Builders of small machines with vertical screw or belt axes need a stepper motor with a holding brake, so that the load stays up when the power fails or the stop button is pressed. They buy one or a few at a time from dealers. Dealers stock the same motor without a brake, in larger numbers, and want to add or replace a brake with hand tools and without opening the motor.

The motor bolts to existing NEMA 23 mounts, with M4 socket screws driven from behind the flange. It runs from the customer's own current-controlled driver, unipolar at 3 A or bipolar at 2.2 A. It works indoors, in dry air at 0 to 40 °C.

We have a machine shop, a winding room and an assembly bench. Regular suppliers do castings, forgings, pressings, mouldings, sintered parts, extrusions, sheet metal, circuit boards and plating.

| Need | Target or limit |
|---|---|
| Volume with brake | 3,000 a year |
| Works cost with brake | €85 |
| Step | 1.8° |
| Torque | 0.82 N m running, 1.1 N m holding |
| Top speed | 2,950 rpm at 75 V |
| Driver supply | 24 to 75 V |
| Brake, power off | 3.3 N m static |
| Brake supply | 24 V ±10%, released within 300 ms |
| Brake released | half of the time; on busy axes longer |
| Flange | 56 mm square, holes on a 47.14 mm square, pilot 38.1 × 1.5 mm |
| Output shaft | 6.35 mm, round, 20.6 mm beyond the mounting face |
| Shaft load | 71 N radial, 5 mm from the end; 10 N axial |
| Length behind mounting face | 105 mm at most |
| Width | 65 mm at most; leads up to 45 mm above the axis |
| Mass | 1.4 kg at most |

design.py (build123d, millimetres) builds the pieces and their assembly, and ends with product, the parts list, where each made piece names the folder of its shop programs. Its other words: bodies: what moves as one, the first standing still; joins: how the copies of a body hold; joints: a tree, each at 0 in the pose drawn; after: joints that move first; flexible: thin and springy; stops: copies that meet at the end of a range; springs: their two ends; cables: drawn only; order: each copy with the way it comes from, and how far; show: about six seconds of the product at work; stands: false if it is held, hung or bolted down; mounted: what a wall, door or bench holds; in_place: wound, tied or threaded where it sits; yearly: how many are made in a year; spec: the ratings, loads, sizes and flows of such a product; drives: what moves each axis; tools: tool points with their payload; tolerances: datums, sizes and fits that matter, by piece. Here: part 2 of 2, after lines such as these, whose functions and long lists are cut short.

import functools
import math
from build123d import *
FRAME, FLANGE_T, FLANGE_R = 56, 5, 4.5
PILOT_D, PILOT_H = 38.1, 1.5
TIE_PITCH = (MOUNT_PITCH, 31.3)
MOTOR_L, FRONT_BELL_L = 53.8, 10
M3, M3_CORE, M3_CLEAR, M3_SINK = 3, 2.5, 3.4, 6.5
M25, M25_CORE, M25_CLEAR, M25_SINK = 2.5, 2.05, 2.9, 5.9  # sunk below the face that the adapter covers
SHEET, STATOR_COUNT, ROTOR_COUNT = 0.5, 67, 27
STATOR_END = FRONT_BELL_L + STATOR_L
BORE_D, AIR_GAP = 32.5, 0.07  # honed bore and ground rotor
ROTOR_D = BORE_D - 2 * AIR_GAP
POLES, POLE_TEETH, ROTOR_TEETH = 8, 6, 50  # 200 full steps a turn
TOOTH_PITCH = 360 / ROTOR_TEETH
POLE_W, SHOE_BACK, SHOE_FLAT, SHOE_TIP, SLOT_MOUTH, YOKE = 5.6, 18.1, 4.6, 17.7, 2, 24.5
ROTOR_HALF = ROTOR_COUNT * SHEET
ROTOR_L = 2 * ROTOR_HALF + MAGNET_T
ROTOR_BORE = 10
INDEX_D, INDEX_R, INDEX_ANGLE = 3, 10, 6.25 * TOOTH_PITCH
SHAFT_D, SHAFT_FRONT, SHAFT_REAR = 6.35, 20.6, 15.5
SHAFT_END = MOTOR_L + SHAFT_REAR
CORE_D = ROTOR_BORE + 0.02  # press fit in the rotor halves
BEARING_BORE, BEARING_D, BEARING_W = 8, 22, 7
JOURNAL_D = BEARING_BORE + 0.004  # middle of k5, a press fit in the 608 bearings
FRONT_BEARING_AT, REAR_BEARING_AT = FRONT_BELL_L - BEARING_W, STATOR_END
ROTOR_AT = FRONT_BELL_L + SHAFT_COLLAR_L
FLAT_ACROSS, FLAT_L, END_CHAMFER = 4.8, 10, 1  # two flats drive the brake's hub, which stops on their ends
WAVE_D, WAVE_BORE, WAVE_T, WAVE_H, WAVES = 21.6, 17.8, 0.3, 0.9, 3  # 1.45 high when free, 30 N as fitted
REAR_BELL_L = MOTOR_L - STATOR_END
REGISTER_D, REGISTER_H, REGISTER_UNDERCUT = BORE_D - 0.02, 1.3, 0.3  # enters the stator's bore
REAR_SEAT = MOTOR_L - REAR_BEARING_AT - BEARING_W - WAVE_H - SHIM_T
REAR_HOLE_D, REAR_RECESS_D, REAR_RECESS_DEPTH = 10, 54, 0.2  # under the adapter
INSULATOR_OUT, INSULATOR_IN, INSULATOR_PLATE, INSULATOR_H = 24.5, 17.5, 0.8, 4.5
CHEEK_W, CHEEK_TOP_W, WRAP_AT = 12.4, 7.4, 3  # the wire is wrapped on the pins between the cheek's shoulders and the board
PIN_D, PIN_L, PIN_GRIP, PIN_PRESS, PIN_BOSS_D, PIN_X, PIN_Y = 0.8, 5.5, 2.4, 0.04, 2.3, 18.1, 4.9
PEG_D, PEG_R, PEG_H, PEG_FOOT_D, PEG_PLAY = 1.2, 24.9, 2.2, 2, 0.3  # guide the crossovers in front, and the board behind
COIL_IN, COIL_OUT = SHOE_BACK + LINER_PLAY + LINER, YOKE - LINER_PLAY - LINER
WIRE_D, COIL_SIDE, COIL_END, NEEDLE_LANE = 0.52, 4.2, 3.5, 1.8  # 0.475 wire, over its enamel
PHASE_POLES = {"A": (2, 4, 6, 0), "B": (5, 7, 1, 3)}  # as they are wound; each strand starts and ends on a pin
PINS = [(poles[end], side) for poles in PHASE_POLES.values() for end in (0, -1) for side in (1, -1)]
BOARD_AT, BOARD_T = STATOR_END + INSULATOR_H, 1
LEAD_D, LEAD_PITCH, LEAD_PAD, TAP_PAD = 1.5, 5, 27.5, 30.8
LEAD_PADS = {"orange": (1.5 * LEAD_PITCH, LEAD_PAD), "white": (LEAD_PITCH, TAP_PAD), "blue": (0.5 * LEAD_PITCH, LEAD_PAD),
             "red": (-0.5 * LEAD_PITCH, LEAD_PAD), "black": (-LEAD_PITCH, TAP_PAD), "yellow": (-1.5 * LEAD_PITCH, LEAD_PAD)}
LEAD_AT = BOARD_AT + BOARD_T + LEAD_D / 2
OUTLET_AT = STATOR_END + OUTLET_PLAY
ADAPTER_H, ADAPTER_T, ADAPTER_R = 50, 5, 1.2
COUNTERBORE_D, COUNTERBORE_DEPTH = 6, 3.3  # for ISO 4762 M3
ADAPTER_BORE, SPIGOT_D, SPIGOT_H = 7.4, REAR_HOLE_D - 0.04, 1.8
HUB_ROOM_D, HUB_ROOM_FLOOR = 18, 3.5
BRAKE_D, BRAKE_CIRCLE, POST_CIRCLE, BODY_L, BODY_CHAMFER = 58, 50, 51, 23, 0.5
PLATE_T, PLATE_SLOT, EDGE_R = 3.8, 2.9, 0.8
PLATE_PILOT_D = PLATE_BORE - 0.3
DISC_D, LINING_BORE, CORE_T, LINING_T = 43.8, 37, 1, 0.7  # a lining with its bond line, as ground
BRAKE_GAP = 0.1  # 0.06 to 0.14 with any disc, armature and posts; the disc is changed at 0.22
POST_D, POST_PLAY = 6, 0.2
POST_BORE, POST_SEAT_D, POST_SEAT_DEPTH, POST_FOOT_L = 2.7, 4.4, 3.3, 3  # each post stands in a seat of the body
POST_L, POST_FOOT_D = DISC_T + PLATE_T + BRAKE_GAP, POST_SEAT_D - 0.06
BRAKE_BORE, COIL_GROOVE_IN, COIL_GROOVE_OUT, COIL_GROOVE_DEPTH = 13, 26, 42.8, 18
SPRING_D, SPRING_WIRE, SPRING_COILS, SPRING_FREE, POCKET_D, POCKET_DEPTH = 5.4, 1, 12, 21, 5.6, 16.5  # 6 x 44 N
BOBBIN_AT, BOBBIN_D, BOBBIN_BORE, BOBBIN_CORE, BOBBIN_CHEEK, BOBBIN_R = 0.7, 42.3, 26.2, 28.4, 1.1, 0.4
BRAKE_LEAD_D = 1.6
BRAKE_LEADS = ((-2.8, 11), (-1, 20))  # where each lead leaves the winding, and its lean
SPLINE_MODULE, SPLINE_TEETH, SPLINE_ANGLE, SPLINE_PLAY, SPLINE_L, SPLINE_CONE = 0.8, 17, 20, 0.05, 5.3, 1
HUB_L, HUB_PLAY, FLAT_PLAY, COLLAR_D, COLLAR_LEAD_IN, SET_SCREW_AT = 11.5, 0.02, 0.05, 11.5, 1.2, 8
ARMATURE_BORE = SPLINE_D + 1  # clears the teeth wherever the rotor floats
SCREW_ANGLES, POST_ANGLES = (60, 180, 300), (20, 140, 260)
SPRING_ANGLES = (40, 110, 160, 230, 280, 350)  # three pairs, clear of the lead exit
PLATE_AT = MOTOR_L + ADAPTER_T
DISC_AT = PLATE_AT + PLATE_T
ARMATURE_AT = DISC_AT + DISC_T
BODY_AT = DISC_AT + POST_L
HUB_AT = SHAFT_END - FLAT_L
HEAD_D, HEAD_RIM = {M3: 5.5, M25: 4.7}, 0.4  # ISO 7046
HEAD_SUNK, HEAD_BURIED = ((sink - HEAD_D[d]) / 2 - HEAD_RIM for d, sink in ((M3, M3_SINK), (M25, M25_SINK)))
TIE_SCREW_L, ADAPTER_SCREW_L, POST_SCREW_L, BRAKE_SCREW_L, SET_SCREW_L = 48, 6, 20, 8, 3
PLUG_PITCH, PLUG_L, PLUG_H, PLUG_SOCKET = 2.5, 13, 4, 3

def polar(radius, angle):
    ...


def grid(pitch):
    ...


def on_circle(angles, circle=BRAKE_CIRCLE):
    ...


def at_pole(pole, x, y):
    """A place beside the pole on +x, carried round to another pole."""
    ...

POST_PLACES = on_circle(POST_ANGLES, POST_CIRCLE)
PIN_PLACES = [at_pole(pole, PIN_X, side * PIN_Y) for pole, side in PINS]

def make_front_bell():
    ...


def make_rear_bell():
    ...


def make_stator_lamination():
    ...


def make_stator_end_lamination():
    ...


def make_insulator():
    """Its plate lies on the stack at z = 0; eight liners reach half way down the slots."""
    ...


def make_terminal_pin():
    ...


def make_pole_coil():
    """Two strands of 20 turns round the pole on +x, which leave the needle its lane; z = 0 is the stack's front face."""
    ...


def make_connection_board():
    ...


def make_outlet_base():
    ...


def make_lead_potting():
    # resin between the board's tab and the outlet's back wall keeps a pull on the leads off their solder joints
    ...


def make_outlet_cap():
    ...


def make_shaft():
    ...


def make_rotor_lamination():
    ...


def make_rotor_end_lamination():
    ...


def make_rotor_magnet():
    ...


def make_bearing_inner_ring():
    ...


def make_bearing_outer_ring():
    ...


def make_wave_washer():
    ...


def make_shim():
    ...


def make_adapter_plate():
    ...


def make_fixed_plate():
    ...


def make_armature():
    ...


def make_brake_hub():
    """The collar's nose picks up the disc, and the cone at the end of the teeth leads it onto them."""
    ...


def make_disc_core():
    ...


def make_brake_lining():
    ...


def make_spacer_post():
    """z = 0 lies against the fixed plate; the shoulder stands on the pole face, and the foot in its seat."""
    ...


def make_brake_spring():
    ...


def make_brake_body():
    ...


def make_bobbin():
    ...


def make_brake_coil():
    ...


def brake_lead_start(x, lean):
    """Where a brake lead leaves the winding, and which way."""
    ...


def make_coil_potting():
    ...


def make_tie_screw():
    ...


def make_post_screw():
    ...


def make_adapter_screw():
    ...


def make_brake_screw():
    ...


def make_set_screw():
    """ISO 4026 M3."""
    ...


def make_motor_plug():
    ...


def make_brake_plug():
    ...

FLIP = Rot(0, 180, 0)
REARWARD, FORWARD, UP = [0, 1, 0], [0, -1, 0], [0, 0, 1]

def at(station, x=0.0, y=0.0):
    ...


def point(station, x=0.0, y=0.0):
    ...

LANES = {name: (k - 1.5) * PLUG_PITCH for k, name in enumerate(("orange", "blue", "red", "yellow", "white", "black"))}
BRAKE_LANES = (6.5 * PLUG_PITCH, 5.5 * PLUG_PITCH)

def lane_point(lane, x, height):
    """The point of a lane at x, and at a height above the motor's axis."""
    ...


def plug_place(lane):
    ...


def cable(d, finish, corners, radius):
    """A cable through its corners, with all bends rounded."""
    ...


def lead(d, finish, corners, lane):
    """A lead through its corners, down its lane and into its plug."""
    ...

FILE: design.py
def crossover(pole, level):
    """Both strands run on, drawn as one wire, round two pegs of the front insulator to the next pole of their phase."""
    face, middle = FRONT_BELL_L - INSULATOR_PLATE - COIL_END, (COIL_IN + COIL_OUT) / 2
    height = FRONT_BELL_L - INSULATOR_H - (2 * level + 1.2) * WIRE_D
    pegs = [point(height, *polar(PEG_R + PEG_D, (pole + k) * 360 / POLES)) for k in (0.5, 1.5)]
    first, last = (point(face, *at_pole(pole + k, middle, side * POLE_W / 2)) for k, side in ((0, 1), (2, -1)))
    return cable(WIRE_D, "copper", [first, *pegs, last], 3.2 * WIRE_D)


def coil_tail(pole, side):
    """A strand's end, from its coil to the pin on which it is wrapped and soldered."""
    station = STATOR_END + (WRAP_AT + INSULATOR_H) / 2
    return cable(WIRE_D, "copper", [point(station, *at_pole(pole, x, side * PIN_Y)) for x in (COIL_IN + WIRE_D, PIN_X)], 0)


def phase_lead(colour, top, *bends):
    x, y = LEAD_PADS[colour]
    lane = LANES[colour]
    return lead(LEAD_D, f"{colour} plastic", [point(LEAD_AT, x, y), point(LEAD_AT, x, top), *(lane_point(lane, *b) for b in bends)], lane)


def centre_tap(colour):
    x, y = LEAD_PADS[colour]
    lane = LANES[colour]
    bends = [lane_point(lane, *b) for b in ((-x, y), (-13, y - 1.5), (-25, 21))]
    return lead(LEAD_D, f"{colour} plastic", [point(BOARD_AT + BOARD_T, x, y), *bends], lane)


def brake_lead(k, top, *bends):
    (x, y, z), heading = brake_lead_start(*BRAKE_LEADS[k])
    first, lane = point(BODY_AT + z, x + (top - y) * heading[0] / heading[1], top), BRAKE_LANES[k]
    return lead(BRAKE_LEAD_D, "black plastic", [point(BODY_AT + z, x, y), first, *(lane_point(lane, *b) for b in bends)], lane)


if __name__ == "__main__":
    stator_sheet, rotor_sheet, rotor_end = make_stator_lamination(), make_rotor_lamination(), make_rotor_end_lamination()
    insulator, pole_coil, pin, lining = make_insulator(), make_pole_coil(), make_terminal_pin(), make_brake_lining()
    inner_ring, outer_ring, post, spring = make_bearing_inner_ring(), make_bearing_outer_ring(), make_spacer_post(), make_brake_spring()
    tie_screw, adapter_screw, post_screw = make_tie_screw(), make_adapter_screw(), make_post_screw()
    brake_screw = make_brake_screw()
    # the rear half is turned over about the line of the index holes
    halves = [at(ROTOR_AT), at(ROTOR_AT + ROTOR_L) * Rot(0, 0, 2 * INDEX_ANGLE) * Rot(180, 0, 0)]
    bearings = [at(FRONT_BEARING_AT), at(REAR_BEARING_AT)]
    assembly = Compound(children=[
        at(0) * make_front_bell(),  # Front bell-1
        at(MOTOR_L) * FLIP * make_rear_bell(),  # Rear bell-1
        *[at(FRONT_BELL_L + k * SHEET) * stator_sheet for k in range(STATOR_COUNT - 1)],  # Stator lamination
        at(STATOR_END - SHEET) * make_stator_end_lamination(),  # Stator end lamination-1
        at(FRONT_BELL_L) * FLIP * insulator,  # Insulator-1
        at(STATOR_END) * insulator,  # Insulator-2
        *[at(FRONT_BELL_L) * Rot(0, 0, k * 360 / POLES) * pole_coil for k in range(POLES)],  # Pole coil
        *[at(STATOR_END + WRAP_AT - PIN_GRIP, *p) * pin for p in PIN_PLACES],  # Terminal pin
        at(BOARD_AT) * make_connection_board(),  # Connection board-1
        at(OUTLET_AT) * make_outlet_base(),  # Outlet base-1
        at(OUTLET_AT) * make_outlet_cap(),  # Outlet cap-1
        at(OUTLET_AT) * make_lead_potting(),  # Lead potting-1
        at(0) * make_shaft(),  # Shaft-1
        *[half * Pos(0, 0, k * SHEET) * rotor_sheet for half in halves for k in range(ROTOR_COUNT - 1)],  # Rotor lamination
        *[half * Pos(0, 0, ROTOR_HALF - SHEET) * rotor_end for half in halves],  # Rotor end lamination
        at(ROTOR_AT + ROTOR_HALF) * make_rotor_magnet(),  # Rotor magnet-1
        *[place * inner_ring for place in bearings],  # Bearing inner ring
        *[place * outer_ring for place in bearings],  # Bearing outer ring
        at(REAR_BEARING_AT + BEARING_W) * make_wave_washer(),  # Wave washer-1
        at(REAR_BEARING_AT + BEARING_W + WAVE_H) * make_shim(),  # Shim-1
        *[at(HEAD_SUNK, *p) * FLIP * Rot(0, 0, 45) * tie_screw for p in grid(TIE_PITCH)],  # Tie screw
        at(MOTOR_L) * make_adapter_plate(),  # Adapter plate-1
        *[at(PLATE_AT - COUNTERBORE_DEPTH, *p) * adapter_screw for p in grid(TIE_PITCH)],  # Adapter screw, thread lock
        at(HUB_AT) * make_brake_hub(),  # Brake hub-1
        at(HUB_AT + SET_SCREW_AT, 0, FLAT_ACROSS / 2 + SET_SCREW_L) * Rot(-90, 0, 0) * make_set_screw(),  # Set screw, thread lock-1
        at(PLATE_AT) * make_fixed_plate(),  # Fixed plate-1
        at(DISC_AT + LINING_T) * make_disc_core(),  # Disc core-1
        *[at(station) * lining for station in (DISC_AT, ARMATURE_AT - LINING_T)],  # Brake lining
        at(ARMATURE_AT) * make_armature(),  # Armature-1
        *[at(DISC_AT, *p) * post for p in POST_PLACES],  # Spacer post
        *[at(PLATE_AT + HEAD_BURIED, *p) * FLIP * post_screw for p in POST_PLACES],  # Post screw
        *[at(BODY_AT - BRAKE_GAP, *p) * spring for p in on_circle(SPRING_ANGLES)],  # Brake spring
        at(BODY_AT) * make_brake_body(),  # Brake body-1
        at(BODY_AT + BOBBIN_AT) * make_bobbin(),  # Bobbin-1
        at(BODY_AT + BOBBIN_AT) * make_brake_coil(),  # Brake coil-1
        at(BODY_AT) * make_coil_potting(),  # Coil potting-1
        *[at(DISC_AT, *p) * brake_screw for p in on_circle(SCREW_ANGLES)],  # Brake screw, thread lock
        plug_place(PLUG_PITCH) * make_motor_plug(),  # Motor plug-1
        plug_place(sum(BRAKE_LANES) / 2) * make_brake_plug(),  # Brake plug-1
    ])


# ================================================================ product
def copies(name, count, first=1):
    return [f"{name}-{k}" for k in range(first, first + count)]


def made(folder, material, finish, **more):
    return {"folder": folder, "material": material, "finish": finish, **more}


def thread(male, d, pitch, start, end):
    return {"male": male, "d": d, "pitch": pitch, "from": list(start), "to": list(end)}


def bought_plug(ways, grams):
    return {"bought": f"{ways}-way keyed crimp connector plug, female, 2.5 mm pitch, 3 A, 250 V",
            "material": "nylon", "finish": "white plastic", "grams": grams}


def bought_screw(d, pitch, length):
    return {"bought": f"ISO 7046 countersunk cross recess screw M{d} x {length}, 8.8, thread lock", "material": "steel", "finish": "zinc steel",
            "threads": [thread(True, d, pitch, (0, 0, -HEAD_RIM - (HEAD_D[d] - d) / 2), (0, 0, -length))]}


def put(names, side, travel):
    return {"put": names if isinstance(names, list) else [names], "from": side, "travel": travel}


def stack(name, sheets, side=REARWARD):
    return {"group": name, "steps": [{"put": [sheets[0]]}, *(put(sheet, side, 2) for sheet in sheets[1:])]}


def held(datums, *features):
    return {"general": "ISO 2768-mK", "datums": datums, "features": list(features)}


def register_skin(length):
    return [REGISTER_D / 2, 0, length + REGISTER_H / 3]


def bell_fits(length, seat):
    """The bearing seat runs true to the register, and its shoulder is measured from the rim."""
    return [{"at": register_skin(length), "size": "js6"}, {"at": [BEARING_D / 2, 0, length - 2], "size": "H6", "position": 0.02},
            {"at": [BEARING_D / 2 - 0.8, 0, seat], "place": 0.05}]


STATOR_SHEETS = [*copies("Stator lamination", STATOR_COUNT - 1), "Stator end lamination-1"]
ROTOR_HALVES = [[*copies("Rotor lamination", ROTOR_COUNT - 1, 1 + k * (ROTOR_COUNT - 1)), f"Rotor end lamination-{k + 1}"]
                for k in range(2)]
POLE_COILS, SPRINGS = copies("Pole coil", POLES), copies("Brake spring", len(SPRING_ANGLES))
TERMINAL_PINS = copies("Terminal pin", len(PINS))
STATOR_TOOTH = [*polar(BORE_D / 2, TOOTH_PITCH / 2), SHEET / 2]
ROTOR_TOOTH = [*polar(ROTOR_D / 2, TOOTH_PITCH / 2), SHEET / 2]
JOURNAL_SKINS = [[JOURNAL_D / 2, 0, z + BEARING_W / 2] for z in (FRONT_BEARING_AT, REAR_BEARING_AT)]
LAMINATION_STEEL = "electrical steel M400-50A"

product = {
    "name": "NEMA 23 hybrid stepper motor with spring-applied holding brake",
    "yearly": 3000,
    "pieces": {
        "Front bell": made("front_bell", "aluminium A380", "aluminium"),
        "Rear bell": made("rear_bell", "aluminium A380", "aluminium",
                          threads=[thread(False, M3, 0.5, (*p, 0), (*p, REAR_BELL_L)) for p in grid(TIE_PITCH)]),
        # Honing, grinding and paint are done on the whole stack and are listed with each sheet
        "Stator lamination": made("stator_lamination", LAMINATION_STEEL, "#353537 paint"),
        "Stator end lamination": made("stator_end_lamination", LAMINATION_STEEL, "#353537 paint"),
        "Insulator": made("insulator", "PA6-GF30 V0", "white plastic"),
        # The wire is bought and wound in place; each winding is drawn as one block
        "Pole coil": {"bought": "enamelled copper wire 0.475 for the stepper motor winding, two strands of 20 turns, 0.186 ohm each, 3 A",
                      "material": "copper", "finish": "copper", "grams": 6.1},
        "Terminal pin": {"bought": "knurled solder terminal pin 0.8 x 5.5, tinned brass", "material": "brass", "finish": "tin", "grams": 0.023},
        "Connection board": made("connection_board", "FR4", "green plastic"),
        "Outlet base": made("outlet_base", "PA6", "#ccd3bb plastic"),
        "Outlet cap": made("outlet_cap", "PA6", "#dadfcd plastic"),
        "Lead potting": {"bought": "epoxy potting resin, thixotropic, class F", "material": "epoxy resin", "finish": "white plastic", "grams": 0.2},
        # Cold-drawn bar, yield 400 MPa: when the brake slips at 4.8 N m the flats bear 180 MPa and the section there 280.
        "Shaft": made("shaft", "stainless steel 303", "stainless steel"),
        "Rotor lamination": made("rotor_lamination", LAMINATION_STEEL, "bright steel"),
        "Rotor end lamination": made("rotor_end_lamination", LAMINATION_STEEL, "bright steel"),
        # The magnet is ground to order and magnetised in the closed motor.
        "Rotor magnet": {"bought": "ring magnet 30 x 10.2 x 2.5, magnetised along, neodymium N35SH",
                         "material": "neodymium magnet", "finish": "nickel", "grams": 12},
        "Bearing inner ring": {"bought": "BEARING 608"},
        "Bearing outer ring": {"bought": "BEARING 608"},
        "Wave washer": {"bought": "wave spring washer for bearing 608, 21.6 x 17.8 x 0.3, 30 N", "material": "spring steel",
                        "finish": "blackened steel", "grams": 0.277, "flexible": True},
        "Shim": {"bought": "shim ring 15 x 21 x 0.5, steel, DIN 988", "material": "steel", "finish": "bright steel", "grams": 0.67},
        "Tie screw": bought_screw(M3, 0.5, TIE_SCREW_L),  # the standard's head on a shank made to length
        "Adapter plate": made("adapter_plate", "aluminium 6061-T6", "aluminium",
                              threads=[thread(False, M25, 0.45, (*p, 0), (*p, ADAPTER_T)) for p in on_circle(SCREW_ANGLES)]),
        "Adapter screw, thread lock": {"bought": f"ISO4762 M3x{ADAPTER_SCREW_L}", "finish": "blackened steel"},
        "Brake hub": made("brake_hub", "steel C45", "blackened steel"),
        "Set screw, thread lock": {"bought": f"ISO4026 M3x{SET_SCREW_L}", "finish": "blackened steel"},
        "Fixed plate": made("fixed_plate", "mild steel S235", "zinc steel"),
        "Disc core": made("disc_core", "stainless steel 430", "stainless steel"),
        # The rings come cut to size from a maker of friction sheet, with stock for grinding.
        "Brake lining": {"bought": "friction lining ring 43.8 x 37, asbestos-free holding-brake sheet, static friction 0.45 (0.38 at least) to 200 C",
                         "material": "resin-bonded friction material", "finish": "#2b2522 plastic", "grams": 0.57},
        "Armature": made("armature", "mild steel S235", "zinc steel"),
        "Spacer post": made("spacer_post", "stainless steel 303", "stainless steel"),
        "Post screw": bought_screw(M25, 0.45, POST_SCREW_L),
        "Brake spring": made("brake_spring", "spring steel", "bright steel"),
        "Brake body": made("brake_body", "free-cutting steel 11SMnPb30", "zinc steel"),
        "Bobbin": made("bobbin", "PA6-GF30", "blue plastic"),
        "Brake coil": {"bought": "enamelled copper wire 0.25 for the brake coil winding, 1355 turns, 52 ohm, 24 V 11 W, 3.3 N m",
                       "material": "copper", "finish": "copper", "grams": 65},
        "Coil potting": {"bought": "epoxy potting resin, class F", "material": "epoxy resin", "finish": "#c23a48 plastic", "grams": 2.5},
        "Brake screw, thread lock": {"bought": f"ISO4762 M2.5x{BRAKE_SCREW_L}", "finish": "blackened steel"},
        "Motor plug": bought_plug("six", 1.2),
        "Brake plug": bought_plug("two", 0.4),
    },
    "bodies": {
        "frame": ["Front bell-1"],
        "rotor": ["Shaft-1", *ROTOR_HALVES[0], *ROTOR_HALVES[1], "Rotor magnet-1",
                  *copies("Bearing inner ring", 2), "Brake hub-1", "Set screw, thread lock-1"],
        "friction disc": ["Disc core-1", *copies("Brake lining", 2)],
        "armature": ["Armature-1"],
    },
    "joins": [
        # The die's negative clearance makes each interlock's peg larger than its pit; the strip gives both one size
        *([a, b, "press"] for sheets in (STATOR_SHEETS, *ROTOR_HALVES) for a, b in zip(sheets, sheets[1:])),
        # Each rotor half is pressed on as one stack, and is listed sheet by sheet; the first lies over the undercut
        *([sheet, "Shaft-1", "press"] for sheet in (*ROTOR_HALVES[0][1:], *ROTOR_HALVES[1])),
        *(["Rotor magnet-1", sheets[-1], "glue"] for sheets in ROTOR_HALVES),
        *([inner, "Shaft-1", "press"] for inner in copies("Bearing inner ring", 2)),
        *([coil, insulator, "tie"] for coil in POLE_COILS for insulator in copies("Insulator", 2)),
        *([pin, "Insulator-2", "press"] for pin in TERMINAL_PINS),
        *([pin, "Connection board-1", "solder"] for pin in TERMINAL_PINS),
        ["Outlet cap-1", "Outlet base-1", "snap"],
        *(["Lead potting-1", wetted, "glue"] for wetted in ("Connection board-1", "Outlet base-1")),
        *([lining, "Disc core-1", "glue"] for lining in copies("Brake lining", 2)),
        ["Brake coil-1", "Bobbin-1", "tie"],
        *(["Coil potting-1", wetted, "glue"] for wetted in ("Brake body-1", "Bobbin-1", "Brake coil-1")),
    ],
    "joints": [
        {"name": "shaft", "type": "hinge", "on": "frame", "moves": "rotor", "at": point(0), "axis": FORWARD,
         "after": {"brake release": BRAKE_GAP}},
        {"name": "brake release", "type": "slide", "on": "frame", "moves": "armature", "at": point(ARMATURE_AT), "axis": REARWARD,
         "range": [0, BRAKE_GAP]},
        {"name": "disc float", "type": "slide", "on": "rotor", "moves": "friction disc", "at": point(DISC_AT), "axis": REARWARD,
         "range": [0, BRAKE_GAP], "after": {"brake release": BRAKE_GAP}},
    ],
    "stops": [
        {"joint": "brake release", "at": 0, "between": ["Armature-1", "Brake lining-2"]},
        {"joint": "brake release", "at": BRAKE_GAP, "between": ["Armature-1", "Brake body-1"]},
        {"joint": "disc float", "at": 0, "between": ["Brake lining-1", "Fixed plate-1"]},
        {"joint": "disc float", "at": BRAKE_GAP, "between": ["Brake lining-2", "Armature-1"]},
    ],
    # Six springs of 44 N on two linings of 20.2 mean radius hold 4.8 N m at a friction of 0.45. At the least friction of 0.38,
    # with the springs 10% weak and 3% relaxed and the disc worn out, they hold 3.4 N m.
    # Against their 263 N (290 at most) the coil pulls 640 N. At 120 C and 21.6 V it pulls 535 N across the new gap of 0.1,
    # 450 N across 0.14, 325 N across 0.2 and 290 N at the wear limit of 0.22, where the springs press 282 N at most.
    "springs": [{"copy": name, "from": ["frame", point(BODY_AT + POCKET_DEPTH, *p)], "to": ["armature", point(BODY_AT - BRAKE_GAP, *p)]}
                for name, p in zip(SPRINGS, on_circle(SPRING_ANGLES))],
    # Rated torque is at low speed, the peak is the holding torque, and the speed is the end of the curve at 75 V.
    # Across the air gap of 0.063 to 0.077 the winding holds 1.14 to 1.22 N m in series, and 0.87 to 0.94 N m unipolar.
    "drives": [
        {"joint": "shaft", "by": ["Pole coil-1", "Rotor magnet-1"], "rated": 0.82, "peak": 1.1, "speed": 2950 * 6, "brake": True},
    ],
    "tools": [{"on": "Shaft-1", "at": point(5 - SHAFT_FRONT), "payload_kg": 7.2}],
    # Motor rail: 24 to 75 V from the machine's chopper driver, 3 A a phase unipolar or 2.2 A in bipolar series, at the six-way plug.
    #   The taps leave behind the outlet
    #   Each phase is wound without a break, two strands at once, over every second pole and in opposite senses; a strand has 0.77 ohm.
    #   The winder wraps the eight ends on the pins. The board joins them to the leads, AWG 22 for 125 C, which are potted in the outlet.
    # Brake rail: 24 V, 0.46 A from the controller's brake output, with a varistor there, at the two-way plug. Two sleeved leads reach the coil.
    # There is no encoder, sensor or fan. The machine's stop button cuts both rails, and the springs then apply the brake.
    "cables": [
        phase_lead("orange", 38.5, (-16, 38.2), (-19.5, 27)),
        phase_lead("blue", 39.2, (-10, 38.6), (-20, 27)),
        phase_lead("red", 39.4, (-7, 38.2), (-21, 27)),
        phase_lead("yellow", 39, (-6, 38.6), (-22, 27)),
        centre_tap("white"),
        centre_tap("black"),
        brake_lead(0, 33.8, (-9, 33.6), (-22, 24)),
        brake_lead(1, 32.4, (-13, 30.4), (-23, 22.5)),
        *(crossover(pole, level) for level, poles in enumerate(PHASE_POLES.values()) for pole in poles[:-1]),
        *(coil_tail(*pin) for pin in PINS),
    ],
    "order": [
        stack("stator stack", STATOR_SHEETS),
        {"group": "wound stator", "steps": [
            {"put": ["@stator stack"]},
            put("Insulator-1", FORWARD, 20), put("Insulator-2", REARWARD, 20), put(TERMINAL_PINS, REARWARD, 6),
            {"put": POLE_COILS, "in_place": "wound"},
            put("Connection board-1", REARWARD, 5),
            # The leads are soldered to the board before the outlet goes over them; they are no step here
            put("Outlet base-1", UP, 12)]},
        stack("front rotor half", ROTOR_HALVES[0]),
        stack("rear rotor half", ROTOR_HALVES[1], FORWARD),
        {"group": "rotor", "steps": [
            {"put": ["Shaft-1"]},
            # The halves are pressed on cold, against the collar; pins of the press's nest and ram stand in their index holes.
            put("@front rotor half", REARWARD, 62), put("Rotor magnet-1", REARWARD, 50), put("@rear rotor half", REARWARD, 50),
            # The teeth are then ground between the shaft's centres, true to its journals within 0.01.
            put(["Bearing inner ring-1", "Bearing outer ring-1"], FORWARD, 34),
            put(["Bearing inner ring-2", "Bearing outer ring-2"], REARWARD, 30)]},
        # The linings are bonded hot in a press, and the disc is then ground on both faces to its thickness.
        {"group": "friction disc", "steps": [
            {"put": ["Disc core-1"]}, put("Brake lining-1", FORWARD, 5), put("Brake lining-2", REARWARD, 5)]},
        {"group": "wound bobbin", "steps": [{"put": ["Bobbin-1"]}, {"put": ["Brake coil-1"], "in_place": "wound"}]},
        {"group": "brake", "steps": [
            {"put": ["Brake body-1"]},
            put("@wound bobbin", FORWARD, 22), {"put": ["Coil potting-1"], "in_place": "poured"},
            # The posts stand 1.8 above the free springs and guide the armature down onto them.
            put(copies("Spacer post", 3), FORWARD, 10), put(SPRINGS, FORWARD, 24), put("Armature-1", FORWARD, 10),
            # A splined mandrel in the body's bore centres disc and plate. The screws catch while the springs are free, and draw them down.
            put("@friction disc", FORWARD, 10), put("Fixed plate-1", FORWARD, 10), put(copies("Post screw", 3), FORWARD, 24)]},
        {"put": ["Rear bell-1"]},
        put("Shim-1", FORWARD, 12), put("Wave washer-1", FORWARD, 12), put("@wound stator", FORWARD, 15), put("@rotor", FORWARD, 70),
        put("Front bell-1", FORWARD, 36), put(copies("Tie screw", 4), FORWARD, 52),
        {"put": ["Lead potting-1"], "in_place": "poured"}, put("Outlet cap-1", UP, 8),
        put("Adapter plate-1", REARWARD, 20), put(copies("Adapter screw, thread lock", 4), REARWARD, 14),
        put("Brake hub-1", REARWARD, 12), put("Set screw, thread lock-1", UP, 8),
        # The brake goes on unpowered, its disc clamped on centre; the shaft is turned until the teeth enter.
        put("@brake", REARWARD, 16), put(copies("Brake screw, thread lock", 3), REARWARD, 42),
        put(["Motor plug-1", "Brake plug-1"], UP, 10),  # the leads' crimped contacts are pushed into them
    ],
    "show": [
        {"move": {"brake release": BRAKE_GAP, "disc float": BRAKE_GAP / 2}, "seconds": 0.5},
        {"move": {"shaft": 90}, "seconds": 0.8}, {"move": {"shaft": 180}, "seconds": 0.8},
        {"move": {"shaft": 1080}, "seconds": 2, "steady": True}, {"move": {"shaft": 720}, "seconds": 1.4},
        {"move": {"brake release": 0, "disc float": 0}, "seconds": 0.5},
    ],
    # Of the least air gap of 0.063, the register's play takes 0.018, the seat's position 0.01, its play 0.011,
    # the bearing 0.003, and the run-out of core and teeth 0.005 each: 0.052 if all lie one way.
    "tolerances": {
        "Front bell": held([[FRAME / 2 - 1.5, 0, FRONT_BELL_L], register_skin(FRONT_BELL_L)], *bell_fits(FRONT_BELL_L, FRONT_BEARING_AT),
                           {"at": [PILOT_D / 2, 0, -PILOT_H / 2], "size": [-0.025, 0.025], "position": 0.075}),
        "Rear bell": held([[FRAME / 2 - 1.5, 0, REAR_BELL_L], register_skin(REAR_BELL_L)], *bell_fits(REAR_BELL_L, REAR_SEAT),
                          {"at": [REAR_HOLE_D / 2, 0, REAR_SEAT / 2], "size": "H8", "position": 0.03}),
        **{name: held([[YOKE + 1.5, 0, 0], STATOR_TOOTH], {"at": STATOR_TOOTH, "size": "JS6"})
           for name in ("Stator lamination", "Stator end lamination")},
        **{name: held([[ROTOR_BORE / 2 + 2, 0, 0], [ROTOR_BORE / 2, 0, SHEET / 2]], {"at": [ROTOR_BORE / 2, 0, SHEET / 2], "size": "H6"},
                      {"at": ROTOR_TOOTH, "size": "js5", "position": 0.01}) for name in ("Rotor lamination", "Rotor end lamination")},
        "Shaft": held([[JOURNAL_D / 2 + 0.5, 0, FRONT_BELL_L], *JOURNAL_SKINS],
                      *({"at": [SHAFT_D / 2, 0, z], "size": [-0.013, 0], "position": 0.02} for z in (-SHAFT_FRONT / 2, MOTOR_L + 2)),
                      *({"at": skin, "size": "js5", "ra": 0.4} for skin in JOURNAL_SKINS),
                      {"at": [CORE_D / 2, 0, ROTOR_AT + ROTOR_L / 2], "size": "js5", "position": 0.01},
                      {"at": [JOURNAL_D / 2 + 0.4, 0, REAR_BEARING_AT], "place": 0.05},
                      *({"at": [0, side * FLAT_ACROSS / 2, SHAFT_END - FLAT_L / 2], "place": 0.015} for side in (1, -1))),
        "Brake hub": held([[COLLAR_D / 2 - 1, 0, 0], [(SHAFT_D + HUB_PLAY) / 2, 0, SPLINE_L]],
                          {"at": [(SHAFT_D + HUB_PLAY) / 2, 0, SPLINE_L], "size": "H8"},
                          *({"at": [0, side * (FLAT_ACROSS + FLAT_PLAY) / 2, SPLINE_L / 2], "place": 0.01} for side in (1, -1))),
        "Adapter plate": held([[HUB_ROOM_D, 0, 0], [SPIGOT_D / 2, 0, -SPIGOT_H / 2]],
                              {"at": [SPIGOT_D / 2, 0, -SPIGOT_H / 2], "size": [-0.02, 0.02]},
                              {"at": [PLATE_PILOT_D / 2, 0, ADAPTER_T + 1], "size": [-0.05, 0.05], "position": 0.1}),
        "Armature": held([[ARMATURE_BORE, 0, 0]], {"at": [ARMATURE_BORE, 0, PLATE_T], "place": 0.01},
                         *({"at": [*p, PLATE_T / 2], "size": [-0.08, 0.08]} for p in on_circle(POST_ANGLES, BRAKE_CIRCLE - POST_D - POST_PLAY))),
        "Brake body": held([[COIL_GROOVE_IN / 2 - 2, 0, 0], [BRAKE_BORE / 2, 0, BODY_L / 2]],
                           *({"at": [*p, POST_SEAT_DEPTH / 2], "size": "H11", "position": 0.05} for p in POST_PLACES)),
        "Insulator": held([[INSULATOR_IN + 2, 0, 0]], *({"at": [*p, WRAP_AT - PIN_GRIP / 2], "size": [-0.04, 0.025]} for p in PIN_PLACES)),
        "Spacer post": held([[POST_D / 2 - 0.4, 0, POST_L], [POST_FOOT_D / 2, 0, POST_L + 1]], {"at": [POST_BORE / 2 + 0.5, 0, 0], "place": 0.02},
                            {"at": [POST_FOOT_D / 2, 0, POST_L + 1], "size": "h9"}, {"at": [POST_D / 2, 0, POST_L / 2], "size": "h9"}),
    },
    "stands": False,
    "mounted": ["Front bell-1"],
    "spec": {
        "grams": 1150, "volts": 24, "watts": 26, "rpm": 2950,  # watts at rest: 15 in the phases and 11 in the brake
        "mates": [["Front bell-1", "NEMA 23"]],
        "loads": [{"on": "Shaft-1", "newtons": 71, "way": [0, 0, -1], "at": point(5 - SHAFT_FRONT)},
                  {"on": "Shaft-1", "newtons": 10, "way": REARWARD, "at": point(-SHAFT_FRONT)},
                  {"joint": "shaft", "newton_metres": 3.3}],
    },
}
